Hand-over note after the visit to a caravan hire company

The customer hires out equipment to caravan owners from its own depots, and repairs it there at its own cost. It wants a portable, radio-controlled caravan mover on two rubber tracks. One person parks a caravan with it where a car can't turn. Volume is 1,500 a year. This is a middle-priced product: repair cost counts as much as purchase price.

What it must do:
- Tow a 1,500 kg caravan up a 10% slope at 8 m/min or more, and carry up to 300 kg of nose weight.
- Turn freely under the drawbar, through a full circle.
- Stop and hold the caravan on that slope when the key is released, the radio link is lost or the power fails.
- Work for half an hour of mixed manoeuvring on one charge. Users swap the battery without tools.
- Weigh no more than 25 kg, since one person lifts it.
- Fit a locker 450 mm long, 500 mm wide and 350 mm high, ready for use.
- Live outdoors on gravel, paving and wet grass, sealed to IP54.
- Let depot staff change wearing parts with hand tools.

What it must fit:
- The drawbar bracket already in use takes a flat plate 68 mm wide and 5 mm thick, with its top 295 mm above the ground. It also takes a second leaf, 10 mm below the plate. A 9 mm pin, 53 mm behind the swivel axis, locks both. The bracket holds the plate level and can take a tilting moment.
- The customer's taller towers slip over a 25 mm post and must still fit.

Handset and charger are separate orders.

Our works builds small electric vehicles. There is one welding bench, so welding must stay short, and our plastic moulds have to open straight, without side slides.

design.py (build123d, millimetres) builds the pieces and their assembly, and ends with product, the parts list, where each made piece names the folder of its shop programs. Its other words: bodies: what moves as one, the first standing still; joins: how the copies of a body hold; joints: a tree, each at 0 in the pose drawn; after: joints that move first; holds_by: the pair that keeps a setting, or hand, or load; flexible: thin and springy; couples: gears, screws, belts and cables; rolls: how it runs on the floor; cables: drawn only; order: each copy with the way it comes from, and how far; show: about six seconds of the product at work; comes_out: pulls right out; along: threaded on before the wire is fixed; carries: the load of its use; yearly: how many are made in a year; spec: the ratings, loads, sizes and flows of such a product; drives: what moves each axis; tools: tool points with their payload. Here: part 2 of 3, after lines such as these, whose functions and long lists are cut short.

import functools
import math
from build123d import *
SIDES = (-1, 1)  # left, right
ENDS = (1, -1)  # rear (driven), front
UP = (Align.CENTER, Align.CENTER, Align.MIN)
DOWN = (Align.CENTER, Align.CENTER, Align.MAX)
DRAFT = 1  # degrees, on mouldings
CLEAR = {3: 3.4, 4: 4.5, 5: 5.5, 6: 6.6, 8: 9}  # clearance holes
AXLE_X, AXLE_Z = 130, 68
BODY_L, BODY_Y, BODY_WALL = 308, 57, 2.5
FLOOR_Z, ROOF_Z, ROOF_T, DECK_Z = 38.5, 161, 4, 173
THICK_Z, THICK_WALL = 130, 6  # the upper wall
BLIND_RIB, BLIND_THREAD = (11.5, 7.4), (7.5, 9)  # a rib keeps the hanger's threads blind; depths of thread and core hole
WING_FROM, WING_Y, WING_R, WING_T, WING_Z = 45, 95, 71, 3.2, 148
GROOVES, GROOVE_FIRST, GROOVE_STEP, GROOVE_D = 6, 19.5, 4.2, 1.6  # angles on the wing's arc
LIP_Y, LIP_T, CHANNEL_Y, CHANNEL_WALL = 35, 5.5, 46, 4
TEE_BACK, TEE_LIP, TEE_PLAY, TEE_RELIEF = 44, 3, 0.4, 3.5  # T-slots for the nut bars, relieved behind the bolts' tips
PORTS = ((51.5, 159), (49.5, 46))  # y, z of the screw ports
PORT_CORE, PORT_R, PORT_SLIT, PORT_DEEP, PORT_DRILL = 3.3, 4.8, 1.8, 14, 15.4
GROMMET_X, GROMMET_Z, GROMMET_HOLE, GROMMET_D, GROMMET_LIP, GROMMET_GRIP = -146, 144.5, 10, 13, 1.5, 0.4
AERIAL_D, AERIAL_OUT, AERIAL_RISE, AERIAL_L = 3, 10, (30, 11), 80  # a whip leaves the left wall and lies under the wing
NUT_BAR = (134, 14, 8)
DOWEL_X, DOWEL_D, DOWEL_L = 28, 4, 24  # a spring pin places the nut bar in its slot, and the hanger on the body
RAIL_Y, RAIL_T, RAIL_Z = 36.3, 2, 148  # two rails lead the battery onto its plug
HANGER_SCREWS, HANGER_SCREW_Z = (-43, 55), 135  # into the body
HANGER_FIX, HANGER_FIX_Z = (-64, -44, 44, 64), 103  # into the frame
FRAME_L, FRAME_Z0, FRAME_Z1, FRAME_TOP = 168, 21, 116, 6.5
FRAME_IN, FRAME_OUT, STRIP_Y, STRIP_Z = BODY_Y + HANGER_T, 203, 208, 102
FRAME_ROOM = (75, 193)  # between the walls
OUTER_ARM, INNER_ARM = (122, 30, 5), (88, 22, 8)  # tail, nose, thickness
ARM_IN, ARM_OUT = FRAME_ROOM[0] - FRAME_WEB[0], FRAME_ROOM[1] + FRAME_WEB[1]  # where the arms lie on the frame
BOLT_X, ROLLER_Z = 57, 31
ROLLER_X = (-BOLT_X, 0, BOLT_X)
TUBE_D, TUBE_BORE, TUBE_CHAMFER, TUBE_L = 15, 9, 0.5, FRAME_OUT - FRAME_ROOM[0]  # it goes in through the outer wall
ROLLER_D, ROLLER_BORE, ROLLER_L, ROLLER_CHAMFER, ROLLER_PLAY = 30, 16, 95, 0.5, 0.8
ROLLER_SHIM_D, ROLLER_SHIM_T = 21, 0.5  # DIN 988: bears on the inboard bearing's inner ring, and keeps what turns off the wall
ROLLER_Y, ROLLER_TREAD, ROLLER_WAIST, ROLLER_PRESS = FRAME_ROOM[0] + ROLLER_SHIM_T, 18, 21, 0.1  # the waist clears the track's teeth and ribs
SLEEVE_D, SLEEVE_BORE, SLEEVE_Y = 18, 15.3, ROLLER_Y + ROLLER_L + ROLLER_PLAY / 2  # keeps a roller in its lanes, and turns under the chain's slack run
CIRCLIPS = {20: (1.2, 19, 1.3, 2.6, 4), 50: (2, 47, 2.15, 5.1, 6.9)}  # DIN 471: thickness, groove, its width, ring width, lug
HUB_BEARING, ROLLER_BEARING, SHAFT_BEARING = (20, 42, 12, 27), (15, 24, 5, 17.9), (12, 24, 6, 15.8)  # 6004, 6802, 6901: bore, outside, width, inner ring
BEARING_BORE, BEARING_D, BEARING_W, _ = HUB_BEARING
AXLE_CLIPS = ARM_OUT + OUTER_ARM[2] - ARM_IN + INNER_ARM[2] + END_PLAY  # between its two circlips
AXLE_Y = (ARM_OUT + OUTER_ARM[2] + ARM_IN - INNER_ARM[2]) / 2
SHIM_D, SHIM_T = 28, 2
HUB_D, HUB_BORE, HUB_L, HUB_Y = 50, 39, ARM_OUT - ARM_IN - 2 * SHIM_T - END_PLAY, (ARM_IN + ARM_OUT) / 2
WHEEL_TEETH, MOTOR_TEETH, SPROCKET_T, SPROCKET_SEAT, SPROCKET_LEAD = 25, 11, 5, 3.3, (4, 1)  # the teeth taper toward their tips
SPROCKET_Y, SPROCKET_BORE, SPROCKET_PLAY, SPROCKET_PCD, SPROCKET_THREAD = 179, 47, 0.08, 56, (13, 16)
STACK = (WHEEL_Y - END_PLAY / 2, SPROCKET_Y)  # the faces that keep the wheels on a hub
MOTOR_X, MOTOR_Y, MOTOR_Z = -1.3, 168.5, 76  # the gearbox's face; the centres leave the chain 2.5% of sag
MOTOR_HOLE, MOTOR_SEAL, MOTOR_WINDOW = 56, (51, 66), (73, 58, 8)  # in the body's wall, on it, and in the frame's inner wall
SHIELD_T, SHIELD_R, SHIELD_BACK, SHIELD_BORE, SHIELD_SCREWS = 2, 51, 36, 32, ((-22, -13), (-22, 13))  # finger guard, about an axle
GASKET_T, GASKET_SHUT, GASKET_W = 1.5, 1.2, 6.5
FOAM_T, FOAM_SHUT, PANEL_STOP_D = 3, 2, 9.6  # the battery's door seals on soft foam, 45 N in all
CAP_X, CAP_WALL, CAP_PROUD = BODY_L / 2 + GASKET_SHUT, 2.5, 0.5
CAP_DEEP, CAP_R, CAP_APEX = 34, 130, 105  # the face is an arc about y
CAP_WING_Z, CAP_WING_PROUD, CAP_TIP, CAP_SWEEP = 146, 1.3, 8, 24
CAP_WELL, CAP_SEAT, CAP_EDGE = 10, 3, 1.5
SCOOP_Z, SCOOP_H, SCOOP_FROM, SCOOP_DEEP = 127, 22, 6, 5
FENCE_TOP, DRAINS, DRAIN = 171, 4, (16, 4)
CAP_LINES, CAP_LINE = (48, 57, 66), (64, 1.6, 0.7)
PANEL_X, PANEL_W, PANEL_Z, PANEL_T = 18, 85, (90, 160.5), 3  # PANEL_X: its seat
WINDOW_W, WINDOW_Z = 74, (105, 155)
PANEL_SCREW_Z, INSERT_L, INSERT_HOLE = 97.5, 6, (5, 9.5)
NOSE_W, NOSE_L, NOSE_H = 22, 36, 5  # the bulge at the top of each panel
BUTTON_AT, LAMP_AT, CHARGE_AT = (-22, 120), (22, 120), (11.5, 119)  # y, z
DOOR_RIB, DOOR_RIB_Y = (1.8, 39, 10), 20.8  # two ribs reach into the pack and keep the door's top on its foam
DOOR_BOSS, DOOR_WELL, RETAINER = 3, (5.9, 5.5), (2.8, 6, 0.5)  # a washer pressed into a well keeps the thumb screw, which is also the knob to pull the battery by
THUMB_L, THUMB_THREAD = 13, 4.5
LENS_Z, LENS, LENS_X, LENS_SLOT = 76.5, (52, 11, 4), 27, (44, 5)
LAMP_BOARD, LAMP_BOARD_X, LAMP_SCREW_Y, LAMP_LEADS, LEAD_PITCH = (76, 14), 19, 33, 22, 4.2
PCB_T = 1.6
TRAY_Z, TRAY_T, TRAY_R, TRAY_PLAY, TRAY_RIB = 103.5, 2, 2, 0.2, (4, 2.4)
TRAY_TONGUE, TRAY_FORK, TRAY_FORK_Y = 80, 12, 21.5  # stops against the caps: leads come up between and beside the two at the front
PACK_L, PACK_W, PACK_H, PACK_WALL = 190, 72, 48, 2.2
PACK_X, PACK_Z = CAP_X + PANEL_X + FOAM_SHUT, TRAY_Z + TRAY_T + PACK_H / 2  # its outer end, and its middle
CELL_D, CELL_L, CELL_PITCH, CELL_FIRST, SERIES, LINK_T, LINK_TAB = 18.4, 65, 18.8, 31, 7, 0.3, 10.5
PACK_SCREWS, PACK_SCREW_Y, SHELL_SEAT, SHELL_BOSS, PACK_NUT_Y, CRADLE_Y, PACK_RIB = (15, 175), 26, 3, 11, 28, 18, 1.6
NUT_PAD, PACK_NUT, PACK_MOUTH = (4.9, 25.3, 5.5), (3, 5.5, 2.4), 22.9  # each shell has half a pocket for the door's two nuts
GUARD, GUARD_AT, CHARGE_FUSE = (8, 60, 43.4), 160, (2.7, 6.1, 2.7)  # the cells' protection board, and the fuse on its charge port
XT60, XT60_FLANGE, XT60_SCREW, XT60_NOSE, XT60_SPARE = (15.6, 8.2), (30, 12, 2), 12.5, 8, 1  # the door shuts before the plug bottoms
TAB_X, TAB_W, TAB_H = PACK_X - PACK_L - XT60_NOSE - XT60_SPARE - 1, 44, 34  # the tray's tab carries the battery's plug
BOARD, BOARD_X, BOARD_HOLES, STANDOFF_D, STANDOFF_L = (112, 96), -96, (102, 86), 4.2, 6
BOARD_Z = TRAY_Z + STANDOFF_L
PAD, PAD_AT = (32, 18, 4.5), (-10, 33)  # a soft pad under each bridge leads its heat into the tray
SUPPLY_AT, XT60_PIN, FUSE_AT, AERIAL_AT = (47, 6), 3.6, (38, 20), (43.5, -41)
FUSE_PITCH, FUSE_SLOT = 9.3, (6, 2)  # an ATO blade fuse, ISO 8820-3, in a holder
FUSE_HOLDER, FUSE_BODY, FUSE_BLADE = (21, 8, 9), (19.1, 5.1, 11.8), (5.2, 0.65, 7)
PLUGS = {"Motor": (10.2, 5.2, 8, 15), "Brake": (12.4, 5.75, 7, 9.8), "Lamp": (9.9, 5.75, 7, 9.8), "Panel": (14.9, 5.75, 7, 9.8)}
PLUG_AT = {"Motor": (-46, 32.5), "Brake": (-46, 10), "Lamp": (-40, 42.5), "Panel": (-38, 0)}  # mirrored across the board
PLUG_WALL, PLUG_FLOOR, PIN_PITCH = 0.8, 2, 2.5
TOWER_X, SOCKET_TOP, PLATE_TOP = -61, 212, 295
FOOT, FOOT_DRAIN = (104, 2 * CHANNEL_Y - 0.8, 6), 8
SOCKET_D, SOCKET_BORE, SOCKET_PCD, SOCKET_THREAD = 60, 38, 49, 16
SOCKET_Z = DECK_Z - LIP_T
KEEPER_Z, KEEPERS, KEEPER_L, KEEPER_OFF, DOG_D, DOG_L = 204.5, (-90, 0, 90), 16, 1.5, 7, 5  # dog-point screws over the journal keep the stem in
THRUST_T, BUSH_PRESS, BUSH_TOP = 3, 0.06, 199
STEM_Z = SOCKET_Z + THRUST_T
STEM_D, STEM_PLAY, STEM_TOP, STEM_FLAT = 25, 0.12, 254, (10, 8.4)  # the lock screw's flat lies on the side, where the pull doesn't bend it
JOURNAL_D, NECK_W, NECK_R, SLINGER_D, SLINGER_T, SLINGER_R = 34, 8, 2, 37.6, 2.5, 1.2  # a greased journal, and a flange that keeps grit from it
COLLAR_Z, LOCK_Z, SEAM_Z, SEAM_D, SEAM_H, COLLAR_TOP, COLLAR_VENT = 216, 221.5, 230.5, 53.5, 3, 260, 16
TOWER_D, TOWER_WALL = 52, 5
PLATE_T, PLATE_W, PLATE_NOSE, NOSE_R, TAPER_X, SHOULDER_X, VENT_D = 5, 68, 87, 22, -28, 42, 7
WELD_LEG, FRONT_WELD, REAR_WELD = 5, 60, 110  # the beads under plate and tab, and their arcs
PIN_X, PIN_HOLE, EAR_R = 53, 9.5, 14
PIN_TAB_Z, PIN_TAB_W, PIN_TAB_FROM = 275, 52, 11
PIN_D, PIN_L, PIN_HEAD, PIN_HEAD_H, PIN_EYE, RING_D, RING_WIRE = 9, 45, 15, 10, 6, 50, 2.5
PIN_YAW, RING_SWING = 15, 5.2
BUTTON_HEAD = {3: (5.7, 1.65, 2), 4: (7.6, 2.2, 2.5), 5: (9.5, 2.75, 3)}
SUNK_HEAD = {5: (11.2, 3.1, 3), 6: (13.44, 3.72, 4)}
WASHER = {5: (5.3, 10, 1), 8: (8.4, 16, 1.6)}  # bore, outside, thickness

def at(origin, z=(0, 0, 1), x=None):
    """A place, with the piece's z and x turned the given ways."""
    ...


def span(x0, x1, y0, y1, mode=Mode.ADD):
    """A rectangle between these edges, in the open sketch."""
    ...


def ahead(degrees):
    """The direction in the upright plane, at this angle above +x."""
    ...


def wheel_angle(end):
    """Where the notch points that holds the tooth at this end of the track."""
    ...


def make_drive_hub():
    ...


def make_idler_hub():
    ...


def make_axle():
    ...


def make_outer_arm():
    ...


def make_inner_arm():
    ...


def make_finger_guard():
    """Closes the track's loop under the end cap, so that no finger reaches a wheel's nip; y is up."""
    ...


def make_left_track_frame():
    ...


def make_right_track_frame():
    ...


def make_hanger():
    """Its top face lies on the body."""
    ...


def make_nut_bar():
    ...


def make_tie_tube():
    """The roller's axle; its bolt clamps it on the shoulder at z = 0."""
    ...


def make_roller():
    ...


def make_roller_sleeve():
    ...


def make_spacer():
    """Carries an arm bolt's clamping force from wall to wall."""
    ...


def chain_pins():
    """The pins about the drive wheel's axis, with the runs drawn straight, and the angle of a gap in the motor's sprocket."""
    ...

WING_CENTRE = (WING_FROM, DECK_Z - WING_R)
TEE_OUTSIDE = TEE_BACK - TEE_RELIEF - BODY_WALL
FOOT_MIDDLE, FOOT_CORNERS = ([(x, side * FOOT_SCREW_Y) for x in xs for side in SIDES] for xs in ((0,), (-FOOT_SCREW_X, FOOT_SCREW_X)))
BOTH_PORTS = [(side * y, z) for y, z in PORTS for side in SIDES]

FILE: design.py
def body_section():
    """x is the product's y."""
    inside, thick, tee = BODY_Y - BODY_WALL, BODY_Y - THICK_WALL, (NUT_BAR[1] + TEE_PLAY) / 2
    with BuildSketch() as section:
        with Locations(WING_CENTRE):
            Circle(WING_R)
        span(WING_FROM, WING_Y, WING_Z, DECK_Z, Mode.INTERSECT)
        with BuildSketch(mode=Mode.SUBTRACT):
            with Locations(WING_CENTRE):
                Circle(WING_R - WING_T)
            span(0, WING_Y - WING_T, 0, DECK_Z, Mode.INTERSECT)
        with Locations(WING_CENTRE), PolarLocations(WING_R, GROOVES, 90 - GROOVE_FIRST, -GROOVES * GROOVE_STEP):
            Circle(GROOVE_D / 2, mode=Mode.SUBTRACT)
        span(LIP_Y, WING_FROM, SOCKET_Z, DECK_Z)  # lip over the tower's foot plate
        span(WING_FROM, CHANNEL_Y, SOCKET_Z, DECK_Z - 1)
        span(CHANNEL_Y, CHANNEL_Y + CHANNEL_WALL, ROOF_Z, DECK_Z - 1)
        Polygon((0, FLOOR_Z), (TEE_OUTSIDE, FLOOR_Z), (TEE_OUTSIDE, FRAME_Z0), (BODY_Y, FRAME_Z0), (BODY_Y, ROOF_Z), (0, ROOF_Z), (0, ROOF_Z - ROOF_T), (thick, ROOF_Z - ROOF_T),
                (thick, THICK_Z), (inside, THICK_Z - 4), (inside, FLOOR_Z + BODY_WALL), (0, FLOOR_Z + BODY_WALL), align=None)
        span(TEE_BACK, BODY_Y - TEE_LIP, ROLLER_Z - tee, ROLLER_Z + tee, Mode.SUBTRACT)
        span(TEE_BACK - TEE_RELIEF, BODY_Y, ROLLER_Z - CLEAR[8] / 2, ROLLER_Z + CLEAR[8] / 2, Mode.SUBTRACT)
        for z in (TRAY_Z - TRAY_RIB[1], TRAY_Z + TRAY_T + 2 * TRAY_PLAY):
            span(inside - TRAY_RIB[0], inside, z, z + TRAY_RIB[1])
        span(BODY_Y - BLIND_RIB[0], thick, HANGER_SCREW_Z - BLIND_RIB[1] / 2, HANGER_SCREW_Z + BLIND_RIB[1] / 2)
        span(RAIL_Y, RAIL_Y + RAIL_T, RAIL_Z, ROOF_Z - ROOF_T)
        span(PORTS[1][0], inside, FLOOR_Z + BODY_WALL, PORTS[1][1] + PORT_R)
        span(PORTS[1][0] - PORT_R, inside, FLOOR_Z + BODY_WALL, PORTS[1][1])
        with Locations(*PORTS):
            Circle(PORT_R)
        with Locations(Location(PORTS[1], 135)):  # the upper corners carry the tower: they are solid, and drilled at the ends
            Circle(PORT_CORE / 2, mode=Mode.SUBTRACT)
            span(0, PORT_R + 0.5, -PORT_SLIT / 2, PORT_SLIT / 2, Mode.SUBTRACT)
        mirror(about=Plane.YZ)
    return section.sketch


@functools.cache
def make_body():
    section = body_section()
    with BuildPart() as body:
        extrude(Plane.YZ * section, amount=BODY_L / 2, both=True, dir=(1, 0, 0))
        with Locations(*[at((end * BODY_L / 2, y, z), (end, 0, 0)) for end in ENDS for y, z in BOTH_PORTS]):
            Cylinder(2, PORT_DEEP, align=DOWN, mode=Mode.SUBTRACT)
            Cylinder(PORT_CORE / 2, PORT_DRILL, align=DOWN, mode=Mode.SUBTRACT)
        with Locations(*[at((side * x, side * BODY_Y, HANGER_SCREW_Z), (0, side, 0)) for side in SIDES for x in HANGER_SCREWS]):
            Cylinder(2.5, BLIND_THREAD[0], align=DOWN, mode=Mode.SUBTRACT)
            Cylinder(2.1, BLIND_THREAD[1], align=DOWN, mode=Mode.SUBTRACT)
        with Locations(at((GROMMET_X, -BODY_Y, GROMMET_Z), (0, -1, 0))):
            Cylinder(GROMMET_HOLE / 2, THICK_WALL, align=DOWN, mode=Mode.SUBTRACT)
        with Locations(at((MOTOR_X, 0, MOTOR_Z), (0, 1, 0))):
            Hole(MOTOR_HOLE / 2)
        with Locations(*[at((-side * DOWEL_X, side * TEE_OUTSIDE, ROLLER_Z), (0, side, 0)) for side in SIDES]):
            Cylinder(DOWEL_D / 2, BODY_WALL, align=UP, mode=Mode.SUBTRACT)
        with Locations(*[(TOWER_X + x, y, DECK_Z) for x, y in FOOT_MIDDLE]):
            Hole(CLEAR[5] / 2, LIP_T)
        with Locations(*[(TOWER_X + x, y, DECK_Z) for x, y in FOOT_CORNERS]):
            CounterSinkHole(CLEAR[5] / 2, SUNK_HEAD[5][0] / 2, LIP_T, 90)
    return body.part


def cap_outline(inset):
    """The cap's back face, drawn in by this much: x across, y up."""
    side, tip, top = BODY_Y + CAP_PROUD - inset, WING_Y + CAP_WING_PROUD - inset, DECK_Z + CAP_WING_PROUD - inset
    radius, bottom, under = WING_R + CAP_WING_PROUD - inset, FLOOR_Z - CAP_PROUD + inset, CAP_WING_Z + inset
    edge = (tip, WING_CENTRE[1] + math.sqrt(radius ** 2 - (tip - WING_FROM) ** 2))
    with BuildSketch() as outline:
        with BuildLine():
            Polyline((0, bottom), (side, bottom), (side, under), (tip, under), edge)
            RadiusArc(edge, (WING_FROM, top), -radius)
            Line((WING_FROM, top), (0, top))
            mirror(about=Plane.YZ)
        make_face()
        fillet(outline.vertices().group_by(Axis.Y)[0], 6 - inset)
    return outline.sketch


def cap_face(inset):
    """All that lies behind the cap's curved face and its swept wings, drawn in by this much."""
    tip, sweep_back = WING_Y + CAP_WING_PROUD, math.tan(math.radians(CAP_SWEEP))
    low = CAP_TIP - inset / math.cos(math.radians(CAP_SWEEP))
    with BuildPart() as behind:
        with Locations(at((0, CAP_APEX, CAP_DEEP - CAP_R), (1, 0, 0))):
            Cylinder(CAP_R - inset, 3 * tip)
        for side in SIDES:
            split(bisect_by=Plane((side * tip, CAP_WING_Z, low), z_dir=(side * sweep_back, 0.3, 1)), keep=Keep.BOTTOM)
    return behind.part


@functools.cache
def cap_form(wall):
    """The cap as a solid, with z outward; with a wall, the room inside it."""
    outline, face, side_y = cap_outline(wall), cap_face(wall), BODY_Y + CAP_PROUD
    pocket = PANEL_W / 2 + 1 + wall
    with BuildPart() as form:
        extrude(outline, amount=CAP_DEEP + 1, dir=(0, 0, 1), taper=DRAFT)
        add(face, mode=Mode.INTERSECT)
        fillet([edge for edge in form.edges() if edge.bounding_box().min.Z > 1], CAP_EDGE - wall / 4)
        with BuildSketch(Plane.XY.offset(CAP_DEEP + 1)):  # the panel's pocket, open at the top
            span(-pocket, pocket, PANEL_Z[0] - 1 - wall, DECK_Z + 10)
        extrude(amount=PANEL_X - wall - CAP_DEEP - 1, taper=DRAFT, mode=Mode.SUBTRACT)
        with BuildSketch(Plane.XY.offset(CAP_DEEP + 1)):  # the deck's channel runs on between the horns
            span(-pocket, pocket, ROOF_Z - 0.3 - wall, DECK_Z + 10)
        extrude(amount=-CAP_DEEP - 1 + (0 if wall else CAP_WALL), taper=DRAFT, mode=Mode.SUBTRACT)
        with BuildSketch(Plane.XY.offset(CAP_DEEP + 1)):
            with Locations((0, LENS_Z)):
                SlotOverall(LENS[0] + 0.6 + 2 * wall, LENS[1] + 0.6 + 2 * wall)
        extrude(amount=LENS_X - wall - CAP_DEEP - 1, taper=DRAFT, mode=Mode.SUBTRACT)
        for side in SIDES:  # a finger scoop in each cheek
            for z, deep in ((SCOOP_FROM - wall, 1), (CAP_DEEP + 1, SCOOP_DEEP + 1)):
                with BuildSketch(Plane.XY.offset(z)):
                    floor, half = side * (side_y - deep - wall), SCOOP_H / 2 - SCOOP_DEEP + 0.4 * wall + z / 20
                    Polygon((floor, SCOOP_Z - half), (floor + side * 9, SCOOP_Z - half - 7), (floor + side * 9, SCOOP_Z + half + 7), (floor, SCOOP_Z + half), align=None)
            loft(ruled=True, mode=Mode.SUBTRACT)
        with Locations(*[(y, z, 0 if wall else CAP_SEAT) for y, z in BOTH_PORTS]):
            Cone(CAP_WELL / 2 - 0.3 + wall, CAP_WELL / 2 + 0.3 + wall, CAP_DEEP, align=UP, mode=Mode.SUBTRACT)
        if wall:
            with BuildSketch(Plane.XY.offset(CAP_DEEP)):  # the sealing rib goes on under the horns
                for side in SIDES:
                    span(side * (side_y - wall - 0.6), side * (side_y + 0.6), CAP_WING_Z, PORTS[0][1])
            extrude(amount=-CAP_DEEP, taper=DRAFT, mode=Mode.SUBTRACT)
        else:
            with Locations((0, PANEL_SCREW_Z, PANEL_X)):
                Cylinder(INSERT_HOLE[0] / 2, INSERT_HOLE[1], align=DOWN, mode=Mode.SUBTRACT)
            with Locations((0, FENCE_TOP, 0)):
                Box(PANEL_W + 0.8, 10, CAP_WALL, align=(Align.CENTER, Align.MIN, Align.MIN), mode=Mode.SUBTRACT)
            with BuildPart(mode=Mode.SUBTRACT):
                with Locations(*[(0, z) for z in CAP_LINES]):
                    Box(CAP_LINE[0], CAP_LINE[1], CAP_DEEP, align=UP)
                with Locations(at((0, CAP_APEX, CAP_DEEP - CAP_R), (1, 0, 0))):
                    Cylinder(CAP_R - CAP_LINE[2], 2 * CAP_LINE[0], mode=Mode.SUBTRACT)
    return form.part


@functools.cache
def make_end_cap():
    outside, room = cap_form(0), cap_form(CAP_WALL)
    with BuildPart() as cap:
        add(outside)
        add(room, mode=Mode.SUBTRACT)
        with Locations(*[(y, z, -GASKET_SHUT) for y, z in BOTH_PORTS]):  # stops that limit the gasket's squeeze
            Cylinder(3.6, GASKET_SHUT, align=UP)
            Cone(CLEAR[4] / 2 + 0.1, CLEAR[4] / 2, GASKET_SHUT + CAP_SEAT, align=UP, mode=Mode.SUBTRACT)
        with BuildPart():  # boss for the panel screw's brass insert
            with Locations((0, PANEL_SCREW_Z, PANEL_X - CAP_WALL)):
                Cone(4.5, 4.7, INSERT_HOLE[1] - 1, align=DOWN)
            add(outside, mode=Mode.INTERSECT)
        with BuildPart():
            with Locations(*[(side * LAMP_SCREW_Y, LENS_Z, LAMP_BOARD_X) for side in SIDES]):
                Cone(3, 3.3, CAP_DEEP - LAMP_BOARD_X, align=UP)
            add(room, mode=Mode.INTERSECT)
        with Locations(*[(side * LAMP_SCREW_Y, LENS_Z, LAMP_BOARD_X) for side in SIDES]):
            Cylinder(1.15, 9.5, align=UP, mode=Mode.SUBTRACT)
        with BuildSketch(Plane.XY.offset(PANEL_X)):
            with Locations((0, sum(WINDOW_Z) / 2)):
                RectangleRounded(WINDOW_W, WINDOW_Z[1] - WINDOW_Z[0], 2)
        extrude(amount=-CAP_WALL, mode=Mode.SUBTRACT)
        with BuildSketch(Plane.XY.offset(LENS_X)):
            with Locations((0, LENS_Z)):
                SlotOverall(*LENS_SLOT)
        extrude(amount=-CAP_WALL, mode=Mode.SUBTRACT)
        with BuildSketch():
            with Locations((0, ROOF_Z + 1.5 + DRAIN[1] / 2)), GridLocations(DRAIN[0] + 3, 0, DRAINS, 1):
                RectangleRounded(*DRAIN, 1)
        extrude(amount=CAP_WALL, mode=Mode.SUBTRACT)
    return cap.part


def make_cap_gasket():
    outline, inner = cap_outline(0), BODY_Y + CAP_PROUD - GASKET_W
    with BuildPart() as gasket:
        with BuildSketch():
            add(outline)
            span(-PANEL_W / 2 - 1, PANEL_W / 2 + 1, ROOF_Z, DECK_Z + 10, Mode.SUBTRACT)
            with BuildSketch(mode=Mode.SUBTRACT):
                span(-inner, inner, FLOOR_Z - CAP_PROUD + GASKET_W, ROOF_Z - GASKET_W + 1)
                with Locations(*BOTH_PORTS):
                    Circle(7.5, mode=Mode.SUBTRACT)
            with Locations(*BOTH_PORTS):
                Circle(3.8, mode=Mode.SUBTRACT)
        extrude(amount=GASKET_T, dir=(0, 0, 1))
    return gasket.part


def panel_outline():
    with BuildSketch() as outline:
        with Locations((0, sum(PANEL_Z) / 2)):
            RectangleRounded(PANEL_W, PANEL_Z[1] - PANEL_Z[0], 2)
    return outline.sketch


def make_panel_gasket():
    outline = panel_outline()
    with BuildPart() as gasket:
        with BuildSketch():
            add(outline)
            with Locations((0, sum(WINDOW_Z) / 2)):
                RectangleRounded(WINDOW_W, WINDOW_Z[1] - WINDOW_Z[0], 2, mode=Mode.SUBTRACT)
            with Locations((0, PANEL_SCREW_Z)):
                Circle(PANEL_STOP_D / 2 + 0.3, mode=Mode.SUBTRACT)
        extrude(amount=FOAM_T)
    return gasket.part


def panel_nose(inset):
    """The bulge: a slice of a cone that points down the panel."""
    top, wide = PANEL_Z[1] - 3 - inset, NOSE_W / 2
    radius = (wide ** 2 + NOSE_H ** 2) / (2 * NOSE_H)
    with BuildPart() as nose:
        with BuildSketch(Plane.XY.offset(PANEL_T + NOSE_H - radius)):
            with BuildLine():
                Polyline((radius - inset, top + 4), (0, top + 4), (0, top - 2 * NOSE_L), (radius - inset - 2 * NOSE_H, top - 2 * NOSE_L))
                Line((radius - inset - 2 * NOSE_H, top - 2 * NOSE_L), (radius - inset, top + 4))
            make_face()
        revolve(axis=Axis((0, 0, PANEL_T + NOSE_H - radius), (0, 1, 0)))
        split(bisect_by=Plane((0, top, PANEL_T), z_dir=(0, 1, 0.1)), keep=Keep.BOTTOM)
        split(bisect_by=Plane.XY.offset(0 if inset else PANEL_T))
    return nose.part


def panel_outside():
    outline, nose = panel_outline(), panel_nose(0)
    with BuildPart() as plate:
        extrude(outline, amount=PANEL_T, taper=DRAFT)
        add(nose)
    return plate.part


def battery_panel_outside():
    plain = panel_outside()
    with BuildPart() as plate:
        add(plain)
        with Locations((0, PANEL_SCREW_Z)):
            Cylinder(PANEL_STOP_D / 2, FOAM_SHUT, align=DOWN)  # bears on the cap and limits the foam's squeeze
        with BuildSketch(Plane.XY.offset(PANEL_T)):
            with Locations((0, PANEL_SCREW_Z)):
                Circle(PANEL_STOP_D / 2 + 0.7)
        extrude(amount=DOOR_BOSS, taper=DRAFT)
    return plate.part


def panel(outside, holes):
    hollow = panel_nose(PANEL_T)
    with BuildPart() as plate:
        add(outside)
        add(hollow, mode=Mode.SUBTRACT)
        for place, across in [*holes, ((0, PANEL_SCREW_Z), CLEAR[4])]:
            with Locations(place):
                Hole(across / 2)
    return plate.part


def make_control_panel():
    return panel(panel_outside(), [(BUTTON_AT, 12.2), (LAMP_AT, 8.2)])


def make_battery_panel():
    plain = panel(battery_panel_outside(), [(CHARGE_AT, 12.2), *[((side * PACK_NUT_Y, PACK_Z), CLEAR[3]) for side in SIDES]])
    with BuildPart() as door:
        add(plain)
        with BuildSketch():
            with Locations(*[(side * DOOR_RIB_Y, PACK_Z) for side in SIDES]):
                Rectangle(*DOOR_RIB[:2])
        extrude(amount=-DOOR_RIB[2], taper=DRAFT)
        with Locations((0, PANEL_SCREW_Z, -FOAM_SHUT)):
            Cone(DOOR_WELL[0] / 2 + 0.1, DOOR_WELL[0] / 2, DOOR_WELL[1], align=UP, mode=Mode.SUBTRACT)
    return door.part


def make_aerial():
    """It stands through the grommet along z, and is bent back under the wing."""
    root = (0, 0, -THICK_WALL - 4)
    with BuildPart() as whip:
        with BuildLine() as path:
            FilletPolyline(root, (0, 0, AERIAL_OUT), (*AERIAL_RISE, AERIAL_OUT), (AERIAL_L, AERIAL_RISE[1], AERIAL_OUT), radius=AERIAL_OUT - 2)
        with BuildSketch(Plane(root)):
            Circle(AERIAL_D / 2)
        sweep(path=path.wires()[0])
    return whip.part


def make_lamp_lens():
    with BuildPart() as lens:
        with BuildSketch():
            SlotOverall(*LENS[:2])
        extrude(amount=LENS[2])
    return lens.part


def make_lamp_board():
    with BuildPart() as board:
        Box(*LAMP_BOARD, PCB_T, align=UP)
        with Locations((-LAMP_SCREW_Y, 0), (LAMP_SCREW_Y, 0)):
            Hole(1.6)
    return board.part


# ---------------------------------------------------------------- battery and electrics

CELL_X = [-CELL_FIRST - k * CELL_PITCH for k in range(SERIES)]  # from the pack's outer end
BOARD_SCREWS = [(i * BOARD_HOLES[0] / 2, j * BOARD_HOLES[1] / 2) for i in (-1, 1) for j in (-1, 1)]


def shell_form(wall):
    with BuildPart() as form:
        with BuildSketch():
            with Locations((-PACK_L / 2, 0)):
                RectangleRounded(PACK_L - 2 * wall, PACK_W - 2 * wall, 3.5 - wall)
        extrude(amount=PACK_H / 2 - wall, taper=DRAFT)
        fillet(form.faces().sort_by(Axis.Z)[-1].edges(), 2.8 - wall)
        with Locations(*[(-x, PACK_SCREW_Y, 0 if wall else SHELL_SEAT) for x in PACK_SCREWS]):  # wells for the screws' heads
            Cone(3.1 + wall, 3.5 + wall, PACK_H / 2, align=UP, mode=Mode.SUBTRACT)
        with Locations(*[(-x, -PACK_SCREW_Y, SHELL_BOSS - wall) for x in PACK_SCREWS]):  # the bosses are cored from outside
            Cone(1.9 + wall, 2.2 + wall, PACK_H / 2, align=UP, mode=Mode.SUBTRACT)
        for side in SIDES:  # and so are the pads round the nuts
            with BuildSketch(Plane.XY.offset(PACK_H / 2)):
                span(-NUT_PAD[0] - wall - 0.4, 2, side * (NUT_PAD[1] - wall - 0.2), side * PACK_W)
            extrude(amount=(0 if wall else NUT_PAD[2]) - PACK_H / 2, dir=(0, 0, 1), taper=0.6, mode=Mode.SUBTRACT)
    return form.part


@functools.cache
def make_battery_shell():
    """Two alike close on each other, a screw well on a boss."""
    outside, room, floor = shell_form(0), shell_form(PACK_WALL), PACK_H / 2 - PACK_WALL
    inner, flange = PACK_W / 2 - PACK_WALL, PACK_WALL + XT60_FLANGE[2] + 0.6 - PACK_L
    with BuildPart() as ribs:
        with BuildSketch(Plane.XY.offset(floor)):  # cradles for the cells
            with Locations(*[(sum(CELL_X) / SERIES, side * CRADLE_Y) for side in SIDES]):
                Rectangle(SERIES * CELL_PITCH + 4, PACK_RIB)
        extrude(amount=13 - floor, taper=0.6)
        with Locations(*[at((x, 0, CELL_PITCH / 2), (0, 1, 0)) for x in CELL_X]):
            Cylinder(CELL_D / 2 + 0.15, PACK_W, mode=Mode.SUBTRACT)
        with BuildSketch(Plane.XY.offset(floor)):
            for side in SIDES:
                for k in (-1, 1):  # slots for the protection board
                    with Locations((-GUARD_AT + k * (GUARD[0] + PACK_RIB + 0.3) / 2, side * (inner - 3.5))):
                        Rectangle(PACK_RIB + 0.2, 8)
                with Locations((-GUARD_AT, side * (inner + GUARD[1] / 2 + 1) / 2)):
                    Rectangle(PACK_RIB + 0.2, inner - GUARD[1] / 2 + 1)
                with Locations((flange + PACK_RIB / 2, side * 13)):  # behind the socket's flange
                    Rectangle(PACK_RIB + 0.2, 7)
        extrude(amount=-floor, taper=0.6)
        with Locations(*[(-x, -PACK_SCREW_Y, -1) for x in PACK_SCREWS]):
            Cone(2.9, 3.1, SHELL_BOSS, align=UP)
    with BuildPart() as shell:
        add(outside)
        add(room, mode=Mode.SUBTRACT)
        add(ribs.part)
        with Locations(*[(-x, -PACK_SCREW_Y, -1) for x in PACK_SCREWS]):
            Cone(1.2, 1.1, SHELL_BOSS + 1, align=UP, mode=Mode.SUBTRACT)
        with Locations(*[(-x, PACK_SCREW_Y) for x in PACK_SCREWS]):
            Cylinder(3.05, 1, align=UP, mode=Mode.SUBTRACT)
            Cylinder(1.6, SHELL_SEAT, align=UP, mode=Mode.SUBTRACT)
        with BuildSketch(Plane.YZ):  # the outer end is open to the charging socket
            Polygon((-PACK_MOUTH, 0), (PACK_MOUTH, 0), (PACK_MOUTH - 0.4, floor - 1), (0.4 - PACK_MOUTH, floor - 1), align=None)
        extrude(amount=-PACK_WALL - 0.5, dir=(1, 0, 0), mode=Mode.SUBTRACT)
        with Locations(*[at((0, side * PACK_NUT_Y, 0), (1, 0, 0)) for side in SIDES]):
            Hole(CLEAR[3] / 2, NUT_PAD[0] + PACK_WALL + 1)
        with BuildSketch(Plane.YZ.offset(-PACK_WALL)):
            with Locations(*[(side * PACK_NUT_Y, 0) for side in SIDES]):
                RegularPolygon(PACK_NUT[1] / 2 + 0.1, 6, major_radius=False, rotation=30)
        extrude(amount=PACK_WALL - NUT_PAD[0], dir=(1, 0, 0), mode=Mode.SUBTRACT)
        with BuildSketch(Plane.YZ.offset(-PACK_L)):
            Polygon((-XT60[0] / 2 - 0.3, 0), (XT60[0] / 2 + 0.3, 0), (XT60[0] / 2 + 0.1, XT60[1] / 2 + 0.1), (-XT60[0] / 2 - 0.1, XT60[1] / 2 + 0.1), align=None)
        extrude(amount=PACK_WALL + 0.5, dir=(1, 0, 0), mode=Mode.SUBTRACT)
    return shell.part


def tray_plate():
    """With tongues into the caps, and a window where the tab is folded up."""
    half, reach, root = BODY_Y - BODY_WALL - 2 * TRAY_PLAY, CAP_X + PANEL_X - CAP_WALL - 2 * TRAY_PLAY, TAB_X - TRAY_R - TRAY_T
    with BuildSketch() as flat:
        Rectangle(BODY_L - 2, 2 * half)
        span(0, reach, -TRAY_TONGUE / 2, TRAY_TONGUE / 2)
        with Locations(*[(-reach / 2, side * TRAY_FORK_Y) for side in SIDES]):
            Rectangle(reach, TRAY_FORK)
        fillet(flat.vertices(), 3)
        span(root - 2, root + TAB_H + 7, -TAB_W / 2 - 3, TAB_W / 2 + 3, Mode.SUBTRACT)
        span(root - 2, root, -TAB_W / 2, TAB_W / 2)
    return flat.sketch


def plug_cutout():
    with BuildSketch() as cutout:
        Rectangle(XT60[0] + 0.4, XT60[1] + 0.4)
        with Locations((-XT60_SCREW, 0), (XT60_SCREW, 0)):
            Circle(CLEAR[3] / 2)
    return cutout.sketch


def make_tray():
    plate, cutout, root = tray_plate(), plug_cutout(), TAB_X - TRAY_R - TRAY_T
    with BuildPart() as tray:
        extrude(plate, amount=TRAY_T)
        with Locations(*[(BOARD_X + x, y) for x, y in BOARD_SCREWS]):
            Hole(STANDOFF_D / 2)
        with BuildSketch(Plane.XZ):
            with Locations((root, TRAY_R + TRAY_T)):
                Circle(TRAY_R + TRAY_T)
                Circle(TRAY_R, mode=Mode.SUBTRACT)
            span(root, TAB_X, 0, TRAY_R + TRAY_T, Mode.INTERSECT)
            span(TAB_X - TRAY_T, TAB_X, TRAY_R + TRAY_T, TAB_H + TRAY_T)
        extrude(amount=TAB_W / 2, both=True)
        extrude(Plane.YZ.shift_origin((0, 0, PACK_Z - TRAY_Z)).offset(TAB_X) * cutout, amount=-TRAY_T, mode=Mode.SUBTRACT)
    return tray.part


def make_control_board():
    with BuildPart() as board:
        Box(*BOARD, PCB_T, align=UP)
        with Locations(*BOARD_SCREWS):
            Hole(1.6)
        with Locations(*[(SUPPLY_AT[0], k * SUPPLY_AT[1]) for k in (-1, 1)]):
            Hole(1.9)  # for the battery's leads
        with Locations(*[(PLUG_AT["Motor"][0], side * PLUG_AT["Motor"][1] + k * PIN_PITCH) for side in SIDES for k in (-1, 1)]):
            Hole(0.9)  # for the motor sockets' pins
        with BuildSketch():  # for the fuse holder's tails
            with Locations(FUSE_AT), GridLocations(FUSE_PITCH, 0, 2, 1):
                SlotOverall(*FUSE_SLOT)
        extrude(amount=PCB_T, mode=Mode.SUBTRACT)
    return board.part


def plug_nose(kind):
    """What enters a socket: two corners are cut, so that it goes in one way only."""
    with BuildSketch(Plane.XY.offset(PLUG_FLOOR)) as nose:
        Rectangle(*[size - 2 * PLUG_WALL for size in PLUGS[kind][:2]])
        chamfer(nose.vertices().group_by(Axis.X)[0], 1)
    return nose.sketch


def make_board_socket(kind):
    nose, high = plug_nose(kind), PLUGS[kind][2]
    with BuildPart() as socket:
        Box(*PLUGS[kind][:3], align=UP)
        extrude(nose, amount=high - PLUG_FLOOR, mode=Mode.SUBTRACT)
    return socket.part


def make_lead_plug(kind):
    nose, (long, wide, high, top) = plug_nose(kind), PLUGS[kind]
    with BuildPart() as plug:
        extrude(nose, amount=high - PLUG_FLOOR)
        with Locations((0, 0, high)):
            Box(long, wide, top - high, align=UP)
    return plug.part


def make_fuse_holder():
    """Its top lies on z = 0."""
    with BuildPart() as holder:
        Box(*FUSE_HOLDER, align=DOWN)
        with GridLocations(FUSE_PITCH, 0, 2, 1):
            Box(*FUSE_BLADE, align=DOWN, mode=Mode.SUBTRACT)
    return holder.part


def make_main_fuse():
    """Its body stands on the holder, with the blades below z = 0."""
    with BuildPart() as fuse:
        Box(*FUSE_BODY, align=UP)
        with GridLocations(FUSE_PITCH, 0, 2, 1):
            Box(*FUSE_BLADE, align=DOWN)
    return fuse.part


def make_insert():
    with BuildPart() as insert:
        Cylinder(2.5, INSERT_L, align=DOWN)
        Hole(2)
    return insert.part


def make_cell():
    with BuildPart() as cell:
        Cylinder(CELL_D / 2, CELL_L - 1.2, align=UP)
        chamfer(cell.edges().filter_by(GeomType.CIRCLE), 0.4)
        Cylinder(3.3, CELL_L, align=UP)
    return cell.part


def make_cell_link(columns):
    with BuildPart() as link:
        with BuildSketch():
            RectangleRounded((columns - 1) * CELL_PITCH + 8, CELL_PITCH + 8, 2)
            if columns > 1:
                Rectangle(CELL_PITCH - 8, CELL_PITCH - 8, mode=Mode.SUBTRACT)
            else:
                span(0, LINK_TAB, -6, 6)  # solder tab
        extrude(amount=LINK_T)
    return link.part


def make_protection_board():
    with BuildPart() as board:
        Box(*GUARD)
        fillet(board.edges().filter_by(Axis.X), 2)
    return board.part


def make_charge_fuse():
    with BuildPart() as fuse:
        Box(*CHARGE_FUSE, align=(Align.MIN, Align.CENTER, Align.CENTER))
    return fuse.part


def make_pack_socket():
    """XT60 panel socket; its flange lies behind z = 0."""
    with BuildPart() as socket:
        Box(*XT60_FLANGE, align=DOWN)
        Box(*XT60, 8, align=DOWN)
        Box(*XT60, PACK_WALL, align=UP)
        Box(XT60[0] - 2.2, XT60[1] - 2.2, PACK_WALL + XT60_NOSE, align=UP)
        chamfer(socket.faces().sort_by(Axis.Z)[-1].edges(), 0.8)
        with Locations((-XT60_PIN, 0, 1), (XT60_PIN, 0, 1)):
            Cylinder(1.75, 20, align=UP, mode=Mode.SUBTRACT)
    return socket.part


def make_tray_plug():
    """XT60 panel plug; its flange lies on z = 0, with two M3 nuts moulded in."""
    mouth = PACK_X - PACK_L - TAB_X - XT60_SPARE
    with BuildPart() as plug:
        Box(XT60_FLANGE[0] + 2, XT60_FLANGE[1], 4, align=UP)
        Box(*XT60, mouth, align=UP)
        Box(*XT60, 8, align=DOWN)
        with Locations((0, 0, mouth)):
            Box(XT60[0] - 2, XT60[1] - 2, XT60_NOSE, align=DOWN, mode=Mode.SUBTRACT)
        chamfer(plug.faces().sort_by(Axis.Z)[-1].inner_wires()[0].edges(), 0.6)
        with Locations((-XT60_PIN, 0, mouth - XT60_NOSE), (XT60_PIN, 0, mouth - XT60_NOSE)):
            Cylinder(1.75, XT60_NOSE - 1, align=UP)
        with Locations((-XT60_SCREW, 0), (XT60_SCREW, 0)):
            Hole(1.5)
    return plug.part


def make_nut(thread, flats, high):
    with BuildPart() as nut:
        with BuildSketch():
            RegularPolygon(flats / 2, 6, major_radius=False)
            Circle(thread / 2, mode=Mode.SUBTRACT)
        extrude(amount=high)
    return nut.part


def make_power_button():
    with BuildPart() as body:
        Cylinder(7, 1.5, align=UP)
        chamfer(body.edges().sort_by(Axis.Z)[-1], 0.8)
        Cylinder(6, 12, align=DOWN)
        Cylinder(5, 18, align=DOWN)
        with Locations((-2.5, 0, -18), (2.5, 0, -18)):
            Box(0.5, 2.2, 5, align=DOWN)
        with Locations((0, 0, -2.5)):
            Cylinder(4.6, 9, align=UP, mode=Mode.SUBTRACT)
    return body.part


def make_button_cap():
    with BuildPart() as button:
        with Locations((0, 0, -1)):
            Cylinder(4.5, 2.8, align=UP)
        fillet(button.edges().sort_by(Axis.Z)[-1], 0.25)
    return button.part


def make_status_lamp():
    with BuildPart() as lamp:
        Cylinder(5, 1.5, align=UP)
        chamfer(lamp.edges().sort_by(Axis.Z)[-1], 0.5)
        Cylinder(2.5, 2.5, align=UP)
        fillet(lamp.edges().sort_by(Axis.Z)[-1], 0.9)
        Cylinder(4, 12, align=DOWN)
        Cylinder(3.4, 18, align=DOWN)
    return lamp.part


def make_charging_socket():
    with BuildPart() as socket:
        Cylinder(6.9, 2, align=UP)
        chamfer(socket.edges().sort_by(Axis.Z)[-1], 0.5)
        Cylinder(6, 14, align=DOWN)
        with Locations((0, 0, -8)):
            Cylinder(3.15, 10, align=UP, mode=Mode.SUBTRACT)  # takes a 5.5 x 2.5 barrel plug
            Cylinder(1.2, 9, align=UP)
        with Locations((0, 0, -14), (0, 4, -14)):
            Box(2.2, 0.4, 4.5, align=DOWN)
    return socket.part


def make_grommet():
    """Seals in the wall and round the aerial; its barb snaps in behind."""
    r, barb = (GROMMET_HOLE + GROMMET_GRIP) / 2, (GROMMET_HOLE + 3 * GROMMET_GRIP) / 2
    with BuildPart() as grommet:
        with BuildSketch(Plane.XZ) as half:
            Polygon((0, -THICK_WALL - 2), (GROMMET_HOLE / 2 - 0.5, -THICK_WALL - 2), (barb, -THICK_WALL - 0.3), (barb, -THICK_WALL), (r, -THICK_WALL), (r, 0), (GROMMET_D / 2, 0),
                    (GROMMET_D / 2, GROMMET_LIP), (0, GROMMET_LIP), align=None)
            fillet(half.vertices().group_by(Axis.Y)[-1].sort_by(Axis.X)[-1], 0.8)
        revolve(axis=Axis.Z)
        Hole((AERIAL_D - GROMMET_GRIP) / 2)
    return grommet.part


def make_dust_cap():
    """Plugs the charging socket."""
    with BuildPart() as cap:
        Cylinder(8, 1.5, align=UP)
        fillet(cap.edges().sort_by(Axis.Z)[-1], 0.8)
        Cylinder(3.25, 6, align=DOWN)
        Cylinder(1.5, 6, align=DOWN, mode=Mode.SUBTRACT)
    return cap.part


def make_heat_pad():
    with BuildPart() as pad:
        Box(*PAD, align=UP)
    return pad.part


# ---------------------------------------------------------------- tower

def make_foot_plate():
    with BuildPart() as plate:
        with BuildSketch():
            RectangleRounded(*FOOT[:2], 3)
            Circle(FOOT_DRAIN / 2, mode=Mode.SUBTRACT)  # drain
            with Locations(*FOOT_MIDDLE, *FOOT_CORNERS):  # tapped M5
                Circle(2.5, mode=Mode.SUBTRACT)
        extrude(amount=FOOT[2])
        with Locations(at((0, 0, 0), (0, 0, -1))), PolarLocations(SOCKET_PCD / 2, 4, 45):
            CounterSinkHole(CLEAR[6] / 2, SUNK_HEAD[6][0] / 2, FOOT[2], 90)
    return plate.part


def radial(height, radius, angles):
    return [at((radius * math.cos(math.radians(a)), radius * math.sin(math.radians(a)), height), (round(math.cos(math.radians(a))), round(math.sin(math.radians(a))), 0)) for a in angles]


def make_socket():
    high = SOCKET_TOP - SOCKET_Z
    with BuildPart() as socket:
        Cylinder(SOCKET_D / 2, high, align=UP)
        Hole(SOCKET_BORE / 2)
        chamfer(socket.edges().filter_by(GeomType.CIRCLE).group_by(Axis.Z)[-1], 0.6)
        with PolarLocations(SOCKET_PCD / 2, 4, 45):
            Cylinder(3, SOCKET_THREAD, align=UP, mode=Mode.SUBTRACT)
            Cylinder(2.5, SOCKET_THREAD + 4, align=UP, mode=Mode.SUBTRACT)
        with Locations(*radial(KEEPER_Z - SOCKET_Z, 0, KEEPERS)):
            Cylinder(5, SOCKET_D, align=UP, mode=Mode.SUBTRACT)
    return socket.part

def make_socket_bush():
    with BuildPart() as bush:
        Cylinder((SOCKET_BORE + BUSH_PRESS) / 2, BUSH_TOP - SOCKET_Z, align=UP)
        Hole(JOURNAL_D / 2)
        chamfer(bush.edges().filter_by(GeomType.CIRCLE), 0.4)
    return bush.part


def make_stem():
    journal, shank, top = (JOURNAL_D - STEM_PLAY) / 2, (STEM_D - STEM_PLAY) / 2, STEM_TOP - STEM_Z
    low, high = (KEEPER_Z - STEM_Z + k * NECK_W / 2 for k in (-1, 1))
    with BuildPart() as stem:
        with BuildSketch(Plane.XZ) as half:
            Polygon((0, 0), (journal - 1, 0), (journal, 1), (journal, low), (shank, low), (shank, high), (SLINGER_D / 2, high), (SLINGER_D / 2, high + SLINGER_T), (shank, high + SLINGER_T),
                    (shank, top - 1), (shank - 1, top), (0, top), align=None)
            for z, radius in ((low, NECK_R), (high, NECK_R), (high + SLINGER_T, SLINGER_R)):
                fillet(half.vertices().sort_by_distance((shank, z))[0], radius)
        revolve(axis=Axis.Z)
        with Locations((0, -STEM_FLAT[0], LOCK_Z - STEM_Z)):
            Box(STEM_D, STEM_D, STEM_FLAT[1], align=(Align.CENTER, Align.MAX, Align.CENTER), mode=Mode.SUBTRACT)
    return stem.part


def collar_profile():
    """Radius and height of its outside, from the lower face up; the ridge is the welded seam to the tube."""
    r, seam, spigot, top = TOWER_D / 2, SEAM_Z - COLLAR_Z, TOWER_D / 2 - TOWER_WALL - 0.15, COLLAR_TOP - COLLAR_Z
    return [(r - 0.6, 0), (r, 0.6), (r, seam - SEAM_H), (SEAM_D / 2, seam - 2), (SEAM_D / 2, seam - 0.7), (r, seam), (spigot, seam), (spigot, top - 1), (spigot - 1, top)]


def make_collar():
    with BuildPart() as collar:
        with BuildSketch(Plane.XZ):
            Polygon(*collar_profile(), (COLLAR_VENT / 2, COLLAR_TOP - COLLAR_Z), (COLLAR_VENT / 2, STEM_TOP - COLLAR_Z), (STEM_D / 2, STEM_TOP - COLLAR_Z), (STEM_D / 2, 0.6), (STEM_D / 2 + 0.6, 0), align=None)
        revolve(axis=Axis.Z)
        with Locations(*radial(LOCK_Z - COLLAR_Z, 0, (-90,))):
            Cylinder(4, TOWER_D, align=UP, mode=Mode.SUBTRACT)
    return collar.part


def make_tower_tube():
    with BuildPart() as tube:
        Cylinder(TOWER_D / 2, PLATE_TOP - PLATE_T - SEAM_Z, align=UP)
        Hole(TOWER_D / 2 - TOWER_WALL)
    return tube.part


def pin_ear():
    with BuildSketch() as ear:
        span(SHOULDER_X - 1, PIN_X, -EAR_R, EAR_R)
        with Locations((PIN_X, 0)):
            Circle(EAR_R)
            Circle(PIN_HOLE / 2, mode=Mode.SUBTRACT)
    return ear.sketch


def make_tower_plate():
    ear, centre, corner = pin_ear(), Vector(NOSE_R - PLATE_NOSE, 0), Vector(TAPER_X, PLATE_W / 2)
    reach = corner - centre
    touch = centre + (reach.normalized() * NOSE_R).rotate(Axis.Z, math.degrees(math.acos(NOSE_R / reach.length)))
    with BuildPart() as plate:
        with BuildSketch() as flat:
            with BuildLine():
                Polyline((SHOULDER_X, 0), (SHOULDER_X, PLATE_W / 2), corner, touch)
                RadiusArc(touch, (-PLATE_NOSE, 0), -NOSE_R)
                mirror(about=Plane.XZ)
            make_face()
            add(ear)
            fillet(flat.vertices().filter_by(lambda v: abs(v.X - SHOULDER_X) < 0.1), 3)
            Circle(VENT_D / 2, mode=Mode.SUBTRACT)
        extrude(amount=PLATE_T, dir=(0, 0, 1))
    return plate.part


def make_pin_tab():
    ear = pin_ear()
    with BuildPart() as tab:
        with BuildSketch() as flat:
            span(PIN_TAB_FROM, SHOULDER_X, -PIN_TAB_W / 2, PIN_TAB_W / 2)
            add(ear)
            fillet(flat.vertices().filter_by(lambda v: abs(v.X - SHOULDER_X) < 0.1), 3)
            Circle(TOWER_D / 2 + 0.1, mode=Mode.SUBTRACT)
        extrude(amount=PLATE_T)
    return tab.part


def make_weld(arc):
    """A fillet round the tube, under a plate that lies on z = 0."""
    r = TOWER_D / 2
    with BuildPart() as bead:
        with BuildSketch(Plane.XZ.rotated((0, 0, -arc / 2))):
            with BuildLine():
                Polyline((r + WELD_LEG, 0), (r, 0), (r, -WELD_LEG))
                RadiusArc((r, -WELD_LEG), (r + WELD_LEG, 0), -2 * WELD_LEG)
            make_face()
        revolve(axis=Axis.Z, revolution_arc=arc)
    return bead.part


def make_linch_pin():
    with BuildPart() as pin:
        Cylinder(PIN_D / 2, PIN_L, align=DOWN)
        chamfer(pin.edges().sort_by(Axis.Z)[0], 0.6)
        with BuildSketch():
            Circle(PIN_HEAD / 2)
            Rectangle(PIN_HEAD, PIN_HEAD - 3, mode=Mode.INTERSECT)
        extrude(amount=PIN_HEAD_H)
        with Locations(at((2, 0, PIN_EYE), (0, 1, 0))):
            Cylinder(RING_WIRE / 2 + 0.1, 2 * PIN_HEAD, mode=Mode.SUBTRACT)
    return pin.part


def make_linch_pin_ring():
    """Hangs down from the origin, with its ends bent into the pin's head."""
    r, out = (RING_D - RING_WIRE) / 2, PIN_HEAD / 2 + 1
    down = math.sqrt(r * r - out * out)
    with BuildPart() as ring:
        with BuildLine(Plane.YZ) as path:
            Line((0.5, 0), (out, 0))
            ThreePointArc((out, 0), (0, -down - r), (-out, 0))
            Line((-out, 0), (-0.5, 0))
            fillet([v for v in path.vertices() if abs(v.X) > 1], 1.5 * RING_WIRE)
        with BuildSketch(Plane((0, 0.5, 0), z_dir=(0, 1, 0))):
            Circle(RING_WIRE / 2)
        sweep(path=path.wires()[0])
    return ring.part


# ---------------------------------------------------------------- standard parts

def make_ring(bore, outside, thick):
    with BuildPart() as ring:
        Cylinder(outside / 2, thick, align=UP)
        Hole(bore / 2)
    return ring.part


def make_bearing_inner(bore, outside, wide, race):
    return make_ring(bore, race, wide)


def make_bearing_outer(bore, outside, wide, race):
    with BuildPart() as ring:
        Cylinder(outside / 2, wide, align=UP)
        chamfer(ring.edges().filter_by(GeomType.CIRCLE), wide / 20)
        Hole(race / 2 + 0.1)
        with Locations((0, 0, 0), (0, 0, wide)):
            Cylinder((outside - wide / 2) / 2, 0.6, mode=Mode.SUBTRACT)  # the seals lie back from the faces
    return ring.part


def make_spring_pin():
    with BuildPart() as pin:
        Cylinder(DOWEL_D / 2, DOWEL_L, align=UP)
        chamfer(pin.edges().filter_by(GeomType.CIRCLE), 0.4)
        Hole(DOWEL_D / 2 - 0.8)
        Box(DOWEL_D, 0.5, DOWEL_L, align=(Align.MIN, Align.CENTER, Align.MIN), mode=Mode.SUBTRACT)
    return pin.part


def make_circlip(shaft):
    thick, groove, _, wide, lug = CIRCLIPS[shaft]
    inner, gap = groove / 2, 1.2 * wide
    with BuildPart() as ring:
        with BuildSketch():
            with Locations((-0.2 * wide, 0)):
                Circle(inner + 0.8 * wide)
            span(0, inner + lug, -gap / 2 - lug, gap / 2 + lug)
            Circle(inner + lug, mode=Mode.INTERSECT)
            Circle(inner, mode=Mode.SUBTRACT)
            span(0, 2 * shaft, -gap / 2, gap / 2, Mode.SUBTRACT)
            with PolarLocations(inner + lug / 2, 2, -math.degrees((gap + lug) / (2 * inner + lug)), 4 * math.degrees((gap + lug) / (2 * inner + lug))):
                Circle(lug / 5, mode=Mode.SUBTRACT)
        extrude(amount=thick)
    return ring.part


def screw(head, d, length, key=0):
    """A screw from its head's half section, which starts on the shank and ends on the top face."""
    top, tip = head[-1][1], 0.12 * d
    with BuildPart() as part:
        with BuildSketch(Plane.XZ):
            Polygon((0, -length), (d / 2 - tip, -length), (d / 2, tip - length), *head, (0, top), align=None)
        revolve(axis=Axis.Z)
        if key:
            with BuildSketch(Plane.XY.offset(top)):
                RegularPolygon(key / 2, 6, major_radius=False)
            extrude(amount=-0.55 * key, mode=Mode.SUBTRACT)
    return part.part


def make_button_screw(d, length):
    across, high, key = BUTTON_HEAD[d]
    return screw([(d / 2, 0), (across / 2, 0), (across / 2, 0.15 * high), (0.45 * across, 0.4 * high), (0.35 * across, 0.75 * high), (0.62 * key, high)], d, length, key)


def make_cap_screw(d, length):
    across = 1.5 * d + 1
    return screw([(d / 2, 0), (across / 2, 0), (across / 2, 0.9 * d), (across / 2 - 0.1 * d, d)], d, length, d - 1)


def make_sunk_screw(d, length):
    across, high, key = SUNK_HEAD[d]
    return screw([(d / 2, -high), (across / 2, 0)], d, length, key)


def make_tapping_screw(length):
    return screw([(1.45, 0), (2.75, 0), (2.75, 1.4), (1.8, 2.4)], 2.9, length, 2)


def make_lock_screw():
    return screw([(4, 0)], 8, 16, 4)


def make_keeper_screw():
    with BuildPart() as part:
        Cylinder(5, KEEPER_L - DOG_L, align=DOWN)
        chamfer(part.edges().filter_by(GeomType.CIRCLE), 0.6)
        Cylinder(DOG_D / 2, KEEPER_L, align=DOWN)
        with BuildSketch():
            RegularPolygon(2.5, 6, major_radius=False)
        extrude(amount=-4, mode=Mode.SUBTRACT)
    return part.part


def make_hex_bolt(length):
    bolt = screw([(4, 0), (6.5, 0), (7.5, 0.6), (7.5, 4.7), (6.5, 5.3)], 8, length)
    with BuildPart() as part:
        add(bolt)
        with BuildSketch():
            RegularPolygon(6.5, 6, major_radius=False)
        extrude(amount=length, both=True, mode=Mode.INTERSECT)
    return part.part


def make_thumb_screw():
    plain = screw([(2, 0), (4, 0), (4, 6), (7.6, 6), (8, 6.4), (8, 9.1), (7.6, 9.5)], 4, THUMB_L)  # head to DIN 464
    with BuildPart() as part:
        add(plain)
        with PolarLocations(8, 32):
            Box(0.6, 0.6, 9.5, rotation=(0, 0, 45), align=UP, mode=Mode.SUBTRACT)
        with BuildSketch(Plane.XZ):  # the neck that makes it captive
            span(RETAINER[0] / 2 - 0.05, 4, THUMB_THREAD - THUMB_L, 0)
        revolve(axis=Axis.Z, mode=Mode.SUBTRACT)
    return part.part


# ---------------------------------------------------------------- assembly

def outward(side, x, y, z, angle=None):
    """A place on that side with the piece's z outward; its y is up, or its x stands at the angle."""
    return at((x, side * y, z), (0, side, 0), (-side, 0, 0) if angle is None else ahead(angle))


def inward(side, x, y, z, angle=None):
    return at((x, side * y, z), (0, -side, 0), (side, 0, 0) if angle is None else ahead(angle))


def on_wheel(side, end, y):
    return outward(side, end * AXLE_X, y, AXLE_Z, wheel_angle(end))


def on_cap(end, out=0, across=0, z=0):
    return at((end * (CAP_X + out), end * across, z), (end, 0, 0), (0, end, 0))


def on_shaft(side, y):
    return outward(side, MOTOR_X, y, MOTOR_Z, chain_pins()[1])


def on_chain(side):
    return at((AXLE_X, side * (SPROCKET_Y + SPROCKET_T / 2), AXLE_Z), (0, -1, 0))


def on_socket(kind, side):
    """The lamps' sockets lie along the board, the others across it."""
    x, y = PLUG_AT[kind]
    return Pos(BOARD_X + x, side * y, BOARD_Z + PCB_T) * Rot(0, 0, 0 if kind == "Lamp" else 90)


def in_pack(x=0, y=0, z=0, way=(0, 0, 1), across=None):
    return at((PACK_X + x, y, PACK_Z + z), way, across)


def on_tower(z):
    return Pos(TOWER_X, 0, z)


CORNERS = [(side, end) for side in SIDES for end in ENDS]
BEARINGS = [on_wheel(side, end, y) for side, end in CORNERS for y in (HUB_Y - HUB_L / 2, HUB_Y + HUB_L / 2 - BEARING_W)]
ROLLER_BEARINGS = [outward(side, x, y, ROLLER_Z) for side in SIDES for x in ROLLER_X for y in (ROLLER_Y, ROLLER_Y + ROLLER_L - ROLLER_BEARING[2])]
HUB_CLIPS = [(side, end, y) for side, end in CORNERS for y in (STACK[0] - CIRCLIPS[HUB_D][0], STACK[1]) if end < 0 or y < HUB_Y]
CLIP_LINK = 19  # an outer link in the chain's upper run
FRONT_FACE, REAR_FACE = PANEL_X + PANEL_T, PANEL_X + FOAM_SHUT + PANEL_T
LINKS = [(1 if k % 2 == 0 else -1, CELL_X[k] - CELL_PITCH / 2) for k in range(SERIES - 1)]  # side, x
LANE, GUARD_FACE = PACK_H / 2 - PACK_WALL - 1.6, GUARD[0] / 2 - GUARD_AT  # wires run between the cells and the shells to the protection board
PIN_PLACE = on_tower(PLATE_TOP) * Pos(PIN_X, 0) * Rot(0, 0, PIN_YAW)
FUSE_PLACE = Pos(BOARD_X + FUSE_AT[0], FUSE_AT[1], BOARD_Z + PCB_T + FUSE_HOLDER[2])

if __name__ == "__main__":
    arm_bolt, roller_bolt, washer = make_hex_bolt(140), make_hex_bolt(160), make_ring(*WASHER[8])
    m3x6, m3x10, m4x8, m4x10, m5x10, m5x12 = (make_button_screw(*size) for size in ((3, 6), (3, 10), (4, 8), (4, 10), (5, 10), (5, 12)))
    m4x16, sunk_m5, sunk_m5_short, sunk_m6 = make_cap_screw(4, 16), make_sunk_screw(5, 12), make_sunk_screw(5, 10), make_sunk_screw(6, 20)
    assembly = Compound(children=[
        Location() * make_body(),  # Body-1
        *[outward(side, 0, BODY_Y - TEE_LIP, ROLLER_Z) * make_nut_bar() for side in SIDES],  # Nut bar
        *[outward(side, -side * DOWEL_X, TEE_OUTSIDE - 0.5, ROLLER_Z) * make_spring_pin() for side in SIDES],  # Spring pin
        outward(-1, GROMMET_X, BODY_Y, GROMMET_Z) * make_grommet(),  # Grommet-1
        outward(-1, GROMMET_X, BODY_Y, GROMMET_Z) * make_aerial(),  # Aerial-1
        Rot(0, 0, 180) * make_left_track_frame(),  # Left track frame-1
        Location() * make_right_track_frame(),  # Right track frame-1
        *[inward(side, 0, FRAME_IN, 0) * make_hanger() for side in SIDES],  # Hanger
        *[inward(side, x, BODY_Y, HANGER_FIX_Z) * sunk_m5 for side in SIDES for x in HANGER_FIX],  # Frame screw
        *[outward(side, side * x, FRAME_IN, HANGER_SCREW_Z) * make_ring(*WASHER[5]) for side in SIDES for x in HANGER_SCREWS],  # Hanger washer
        *[outward(side, side * x, FRAME_IN + WASHER[5][2], HANGER_SCREW_Z) * m5x12 for side in SIDES for x in HANGER_SCREWS],  # Hanger screw
        *[outward(side, x, FRAME_ROOM[0], ROLLER_Z) * make_tie_tube() for side in SIDES for x in ROLLER_X],  # Tie tube
        *[outward(side, end * BOLT_X, FRAME_ROOM[0], AXLE_Z) * make_spacer() for side, end in CORNERS],  # Spacer
        *[outward(side, x, ROLLER_Y, ROLLER_Z) * make_roller() for side in SIDES for x in ROLLER_X],  # Roller
        *[place * make_bearing_inner(*ROLLER_BEARING) for place in ROLLER_BEARINGS],  # Roller bearing inner ring
        *[place * make_bearing_outer(*ROLLER_BEARING) for place in ROLLER_BEARINGS],  # Roller bearing outer ring
        *[outward(side, x, FRAME_ROOM[0], ROLLER_Z) * make_ring(TUBE_D + 0.1, ROLLER_SHIM_D, ROLLER_SHIM_T) for side in SIDES for x in ROLLER_X],  # Roller shim
        *[outward(side, x, SLEEVE_Y, ROLLER_Z) * make_roller_sleeve() for side in SIDES for x in ROLLER_X],  # Roller sleeve
        *[outward(side, x, FRAME_OUT, ROLLER_Z) * washer for side in SIDES for x in ROLLER_X],  # Washer
        *[outward(side, x, FRAME_OUT + WASHER[8][2], ROLLER_Z) * roller_bolt for side in SIDES for x in ROLLER_X],  # Roller bolt
        *[inward(side, end * AXLE_X, ARM_IN, AXLE_Z, 90 - 90 * end) * make_inner_arm() for side, end in CORNERS],  # Inner arm
        *[outward(side, end * AXLE_X, ARM_OUT, AXLE_Z, 90 - 90 * end) * make_outer_arm() for side, end in CORNERS],  # Outer arm
        *[outward(side, end * BOLT_X, ARM_OUT + OUTER_ARM[2], AXLE_Z) * arm_bolt for side, end in CORNERS],  # Arm bolt
        *[at((end * AXLE_X, side * (ARM_IN - INNER_ARM[2] - SHIELD_T / 2) + end * SHIELD_T / 2, AXLE_Z), (0, -end, 0), (end, 0, 0)) * make_finger_guard() for side, end in CORNERS],  # Finger guard
        *[inward(side, end * (AXLE_X + x), ARM_IN - INNER_ARM[2] - SHIELD_T, AXLE_Z + z) * m4x8 for side, end in CORNERS for x, z in SHIELD_SCREWS],  # Guard screw
        *[outward(side, end * AXLE_X, AXLE_Y, AXLE_Z) * make_axle() for side, end in CORNERS],  # Axle
        *[way(side, end * AXLE_X, AXLE_Y + k * AXLE_CLIPS / 2, AXLE_Z, 0) * make_circlip(BEARING_BORE) for side, end in CORNERS for way, k in ((inward, -1), (outward, 1))],  # Axle circlip
        *[way(side, end * AXLE_X, HUB_Y + k * HUB_L / 2, AXLE_Z) * make_ring(BEARING_BORE + 0.1, SHIM_D, SHIM_T) for side, end in CORNERS for way, k in ((inward, -1), (outward, 1))],  # Shim
        *[place * make_bearing_inner(*HUB_BEARING) for place in BEARINGS],  # Bearing inner ring
        *[place * make_bearing_outer(*HUB_BEARING) for place in BEARINGS],  # Bearing outer ring
        *[on_wheel(side, 1, HUB_Y) * make_drive_hub() for side in SIDES],  # Drive hub
        *[on_wheel(side, -1, HUB_Y) * make_idler_hub() for side in SIDES],  # Idler hub
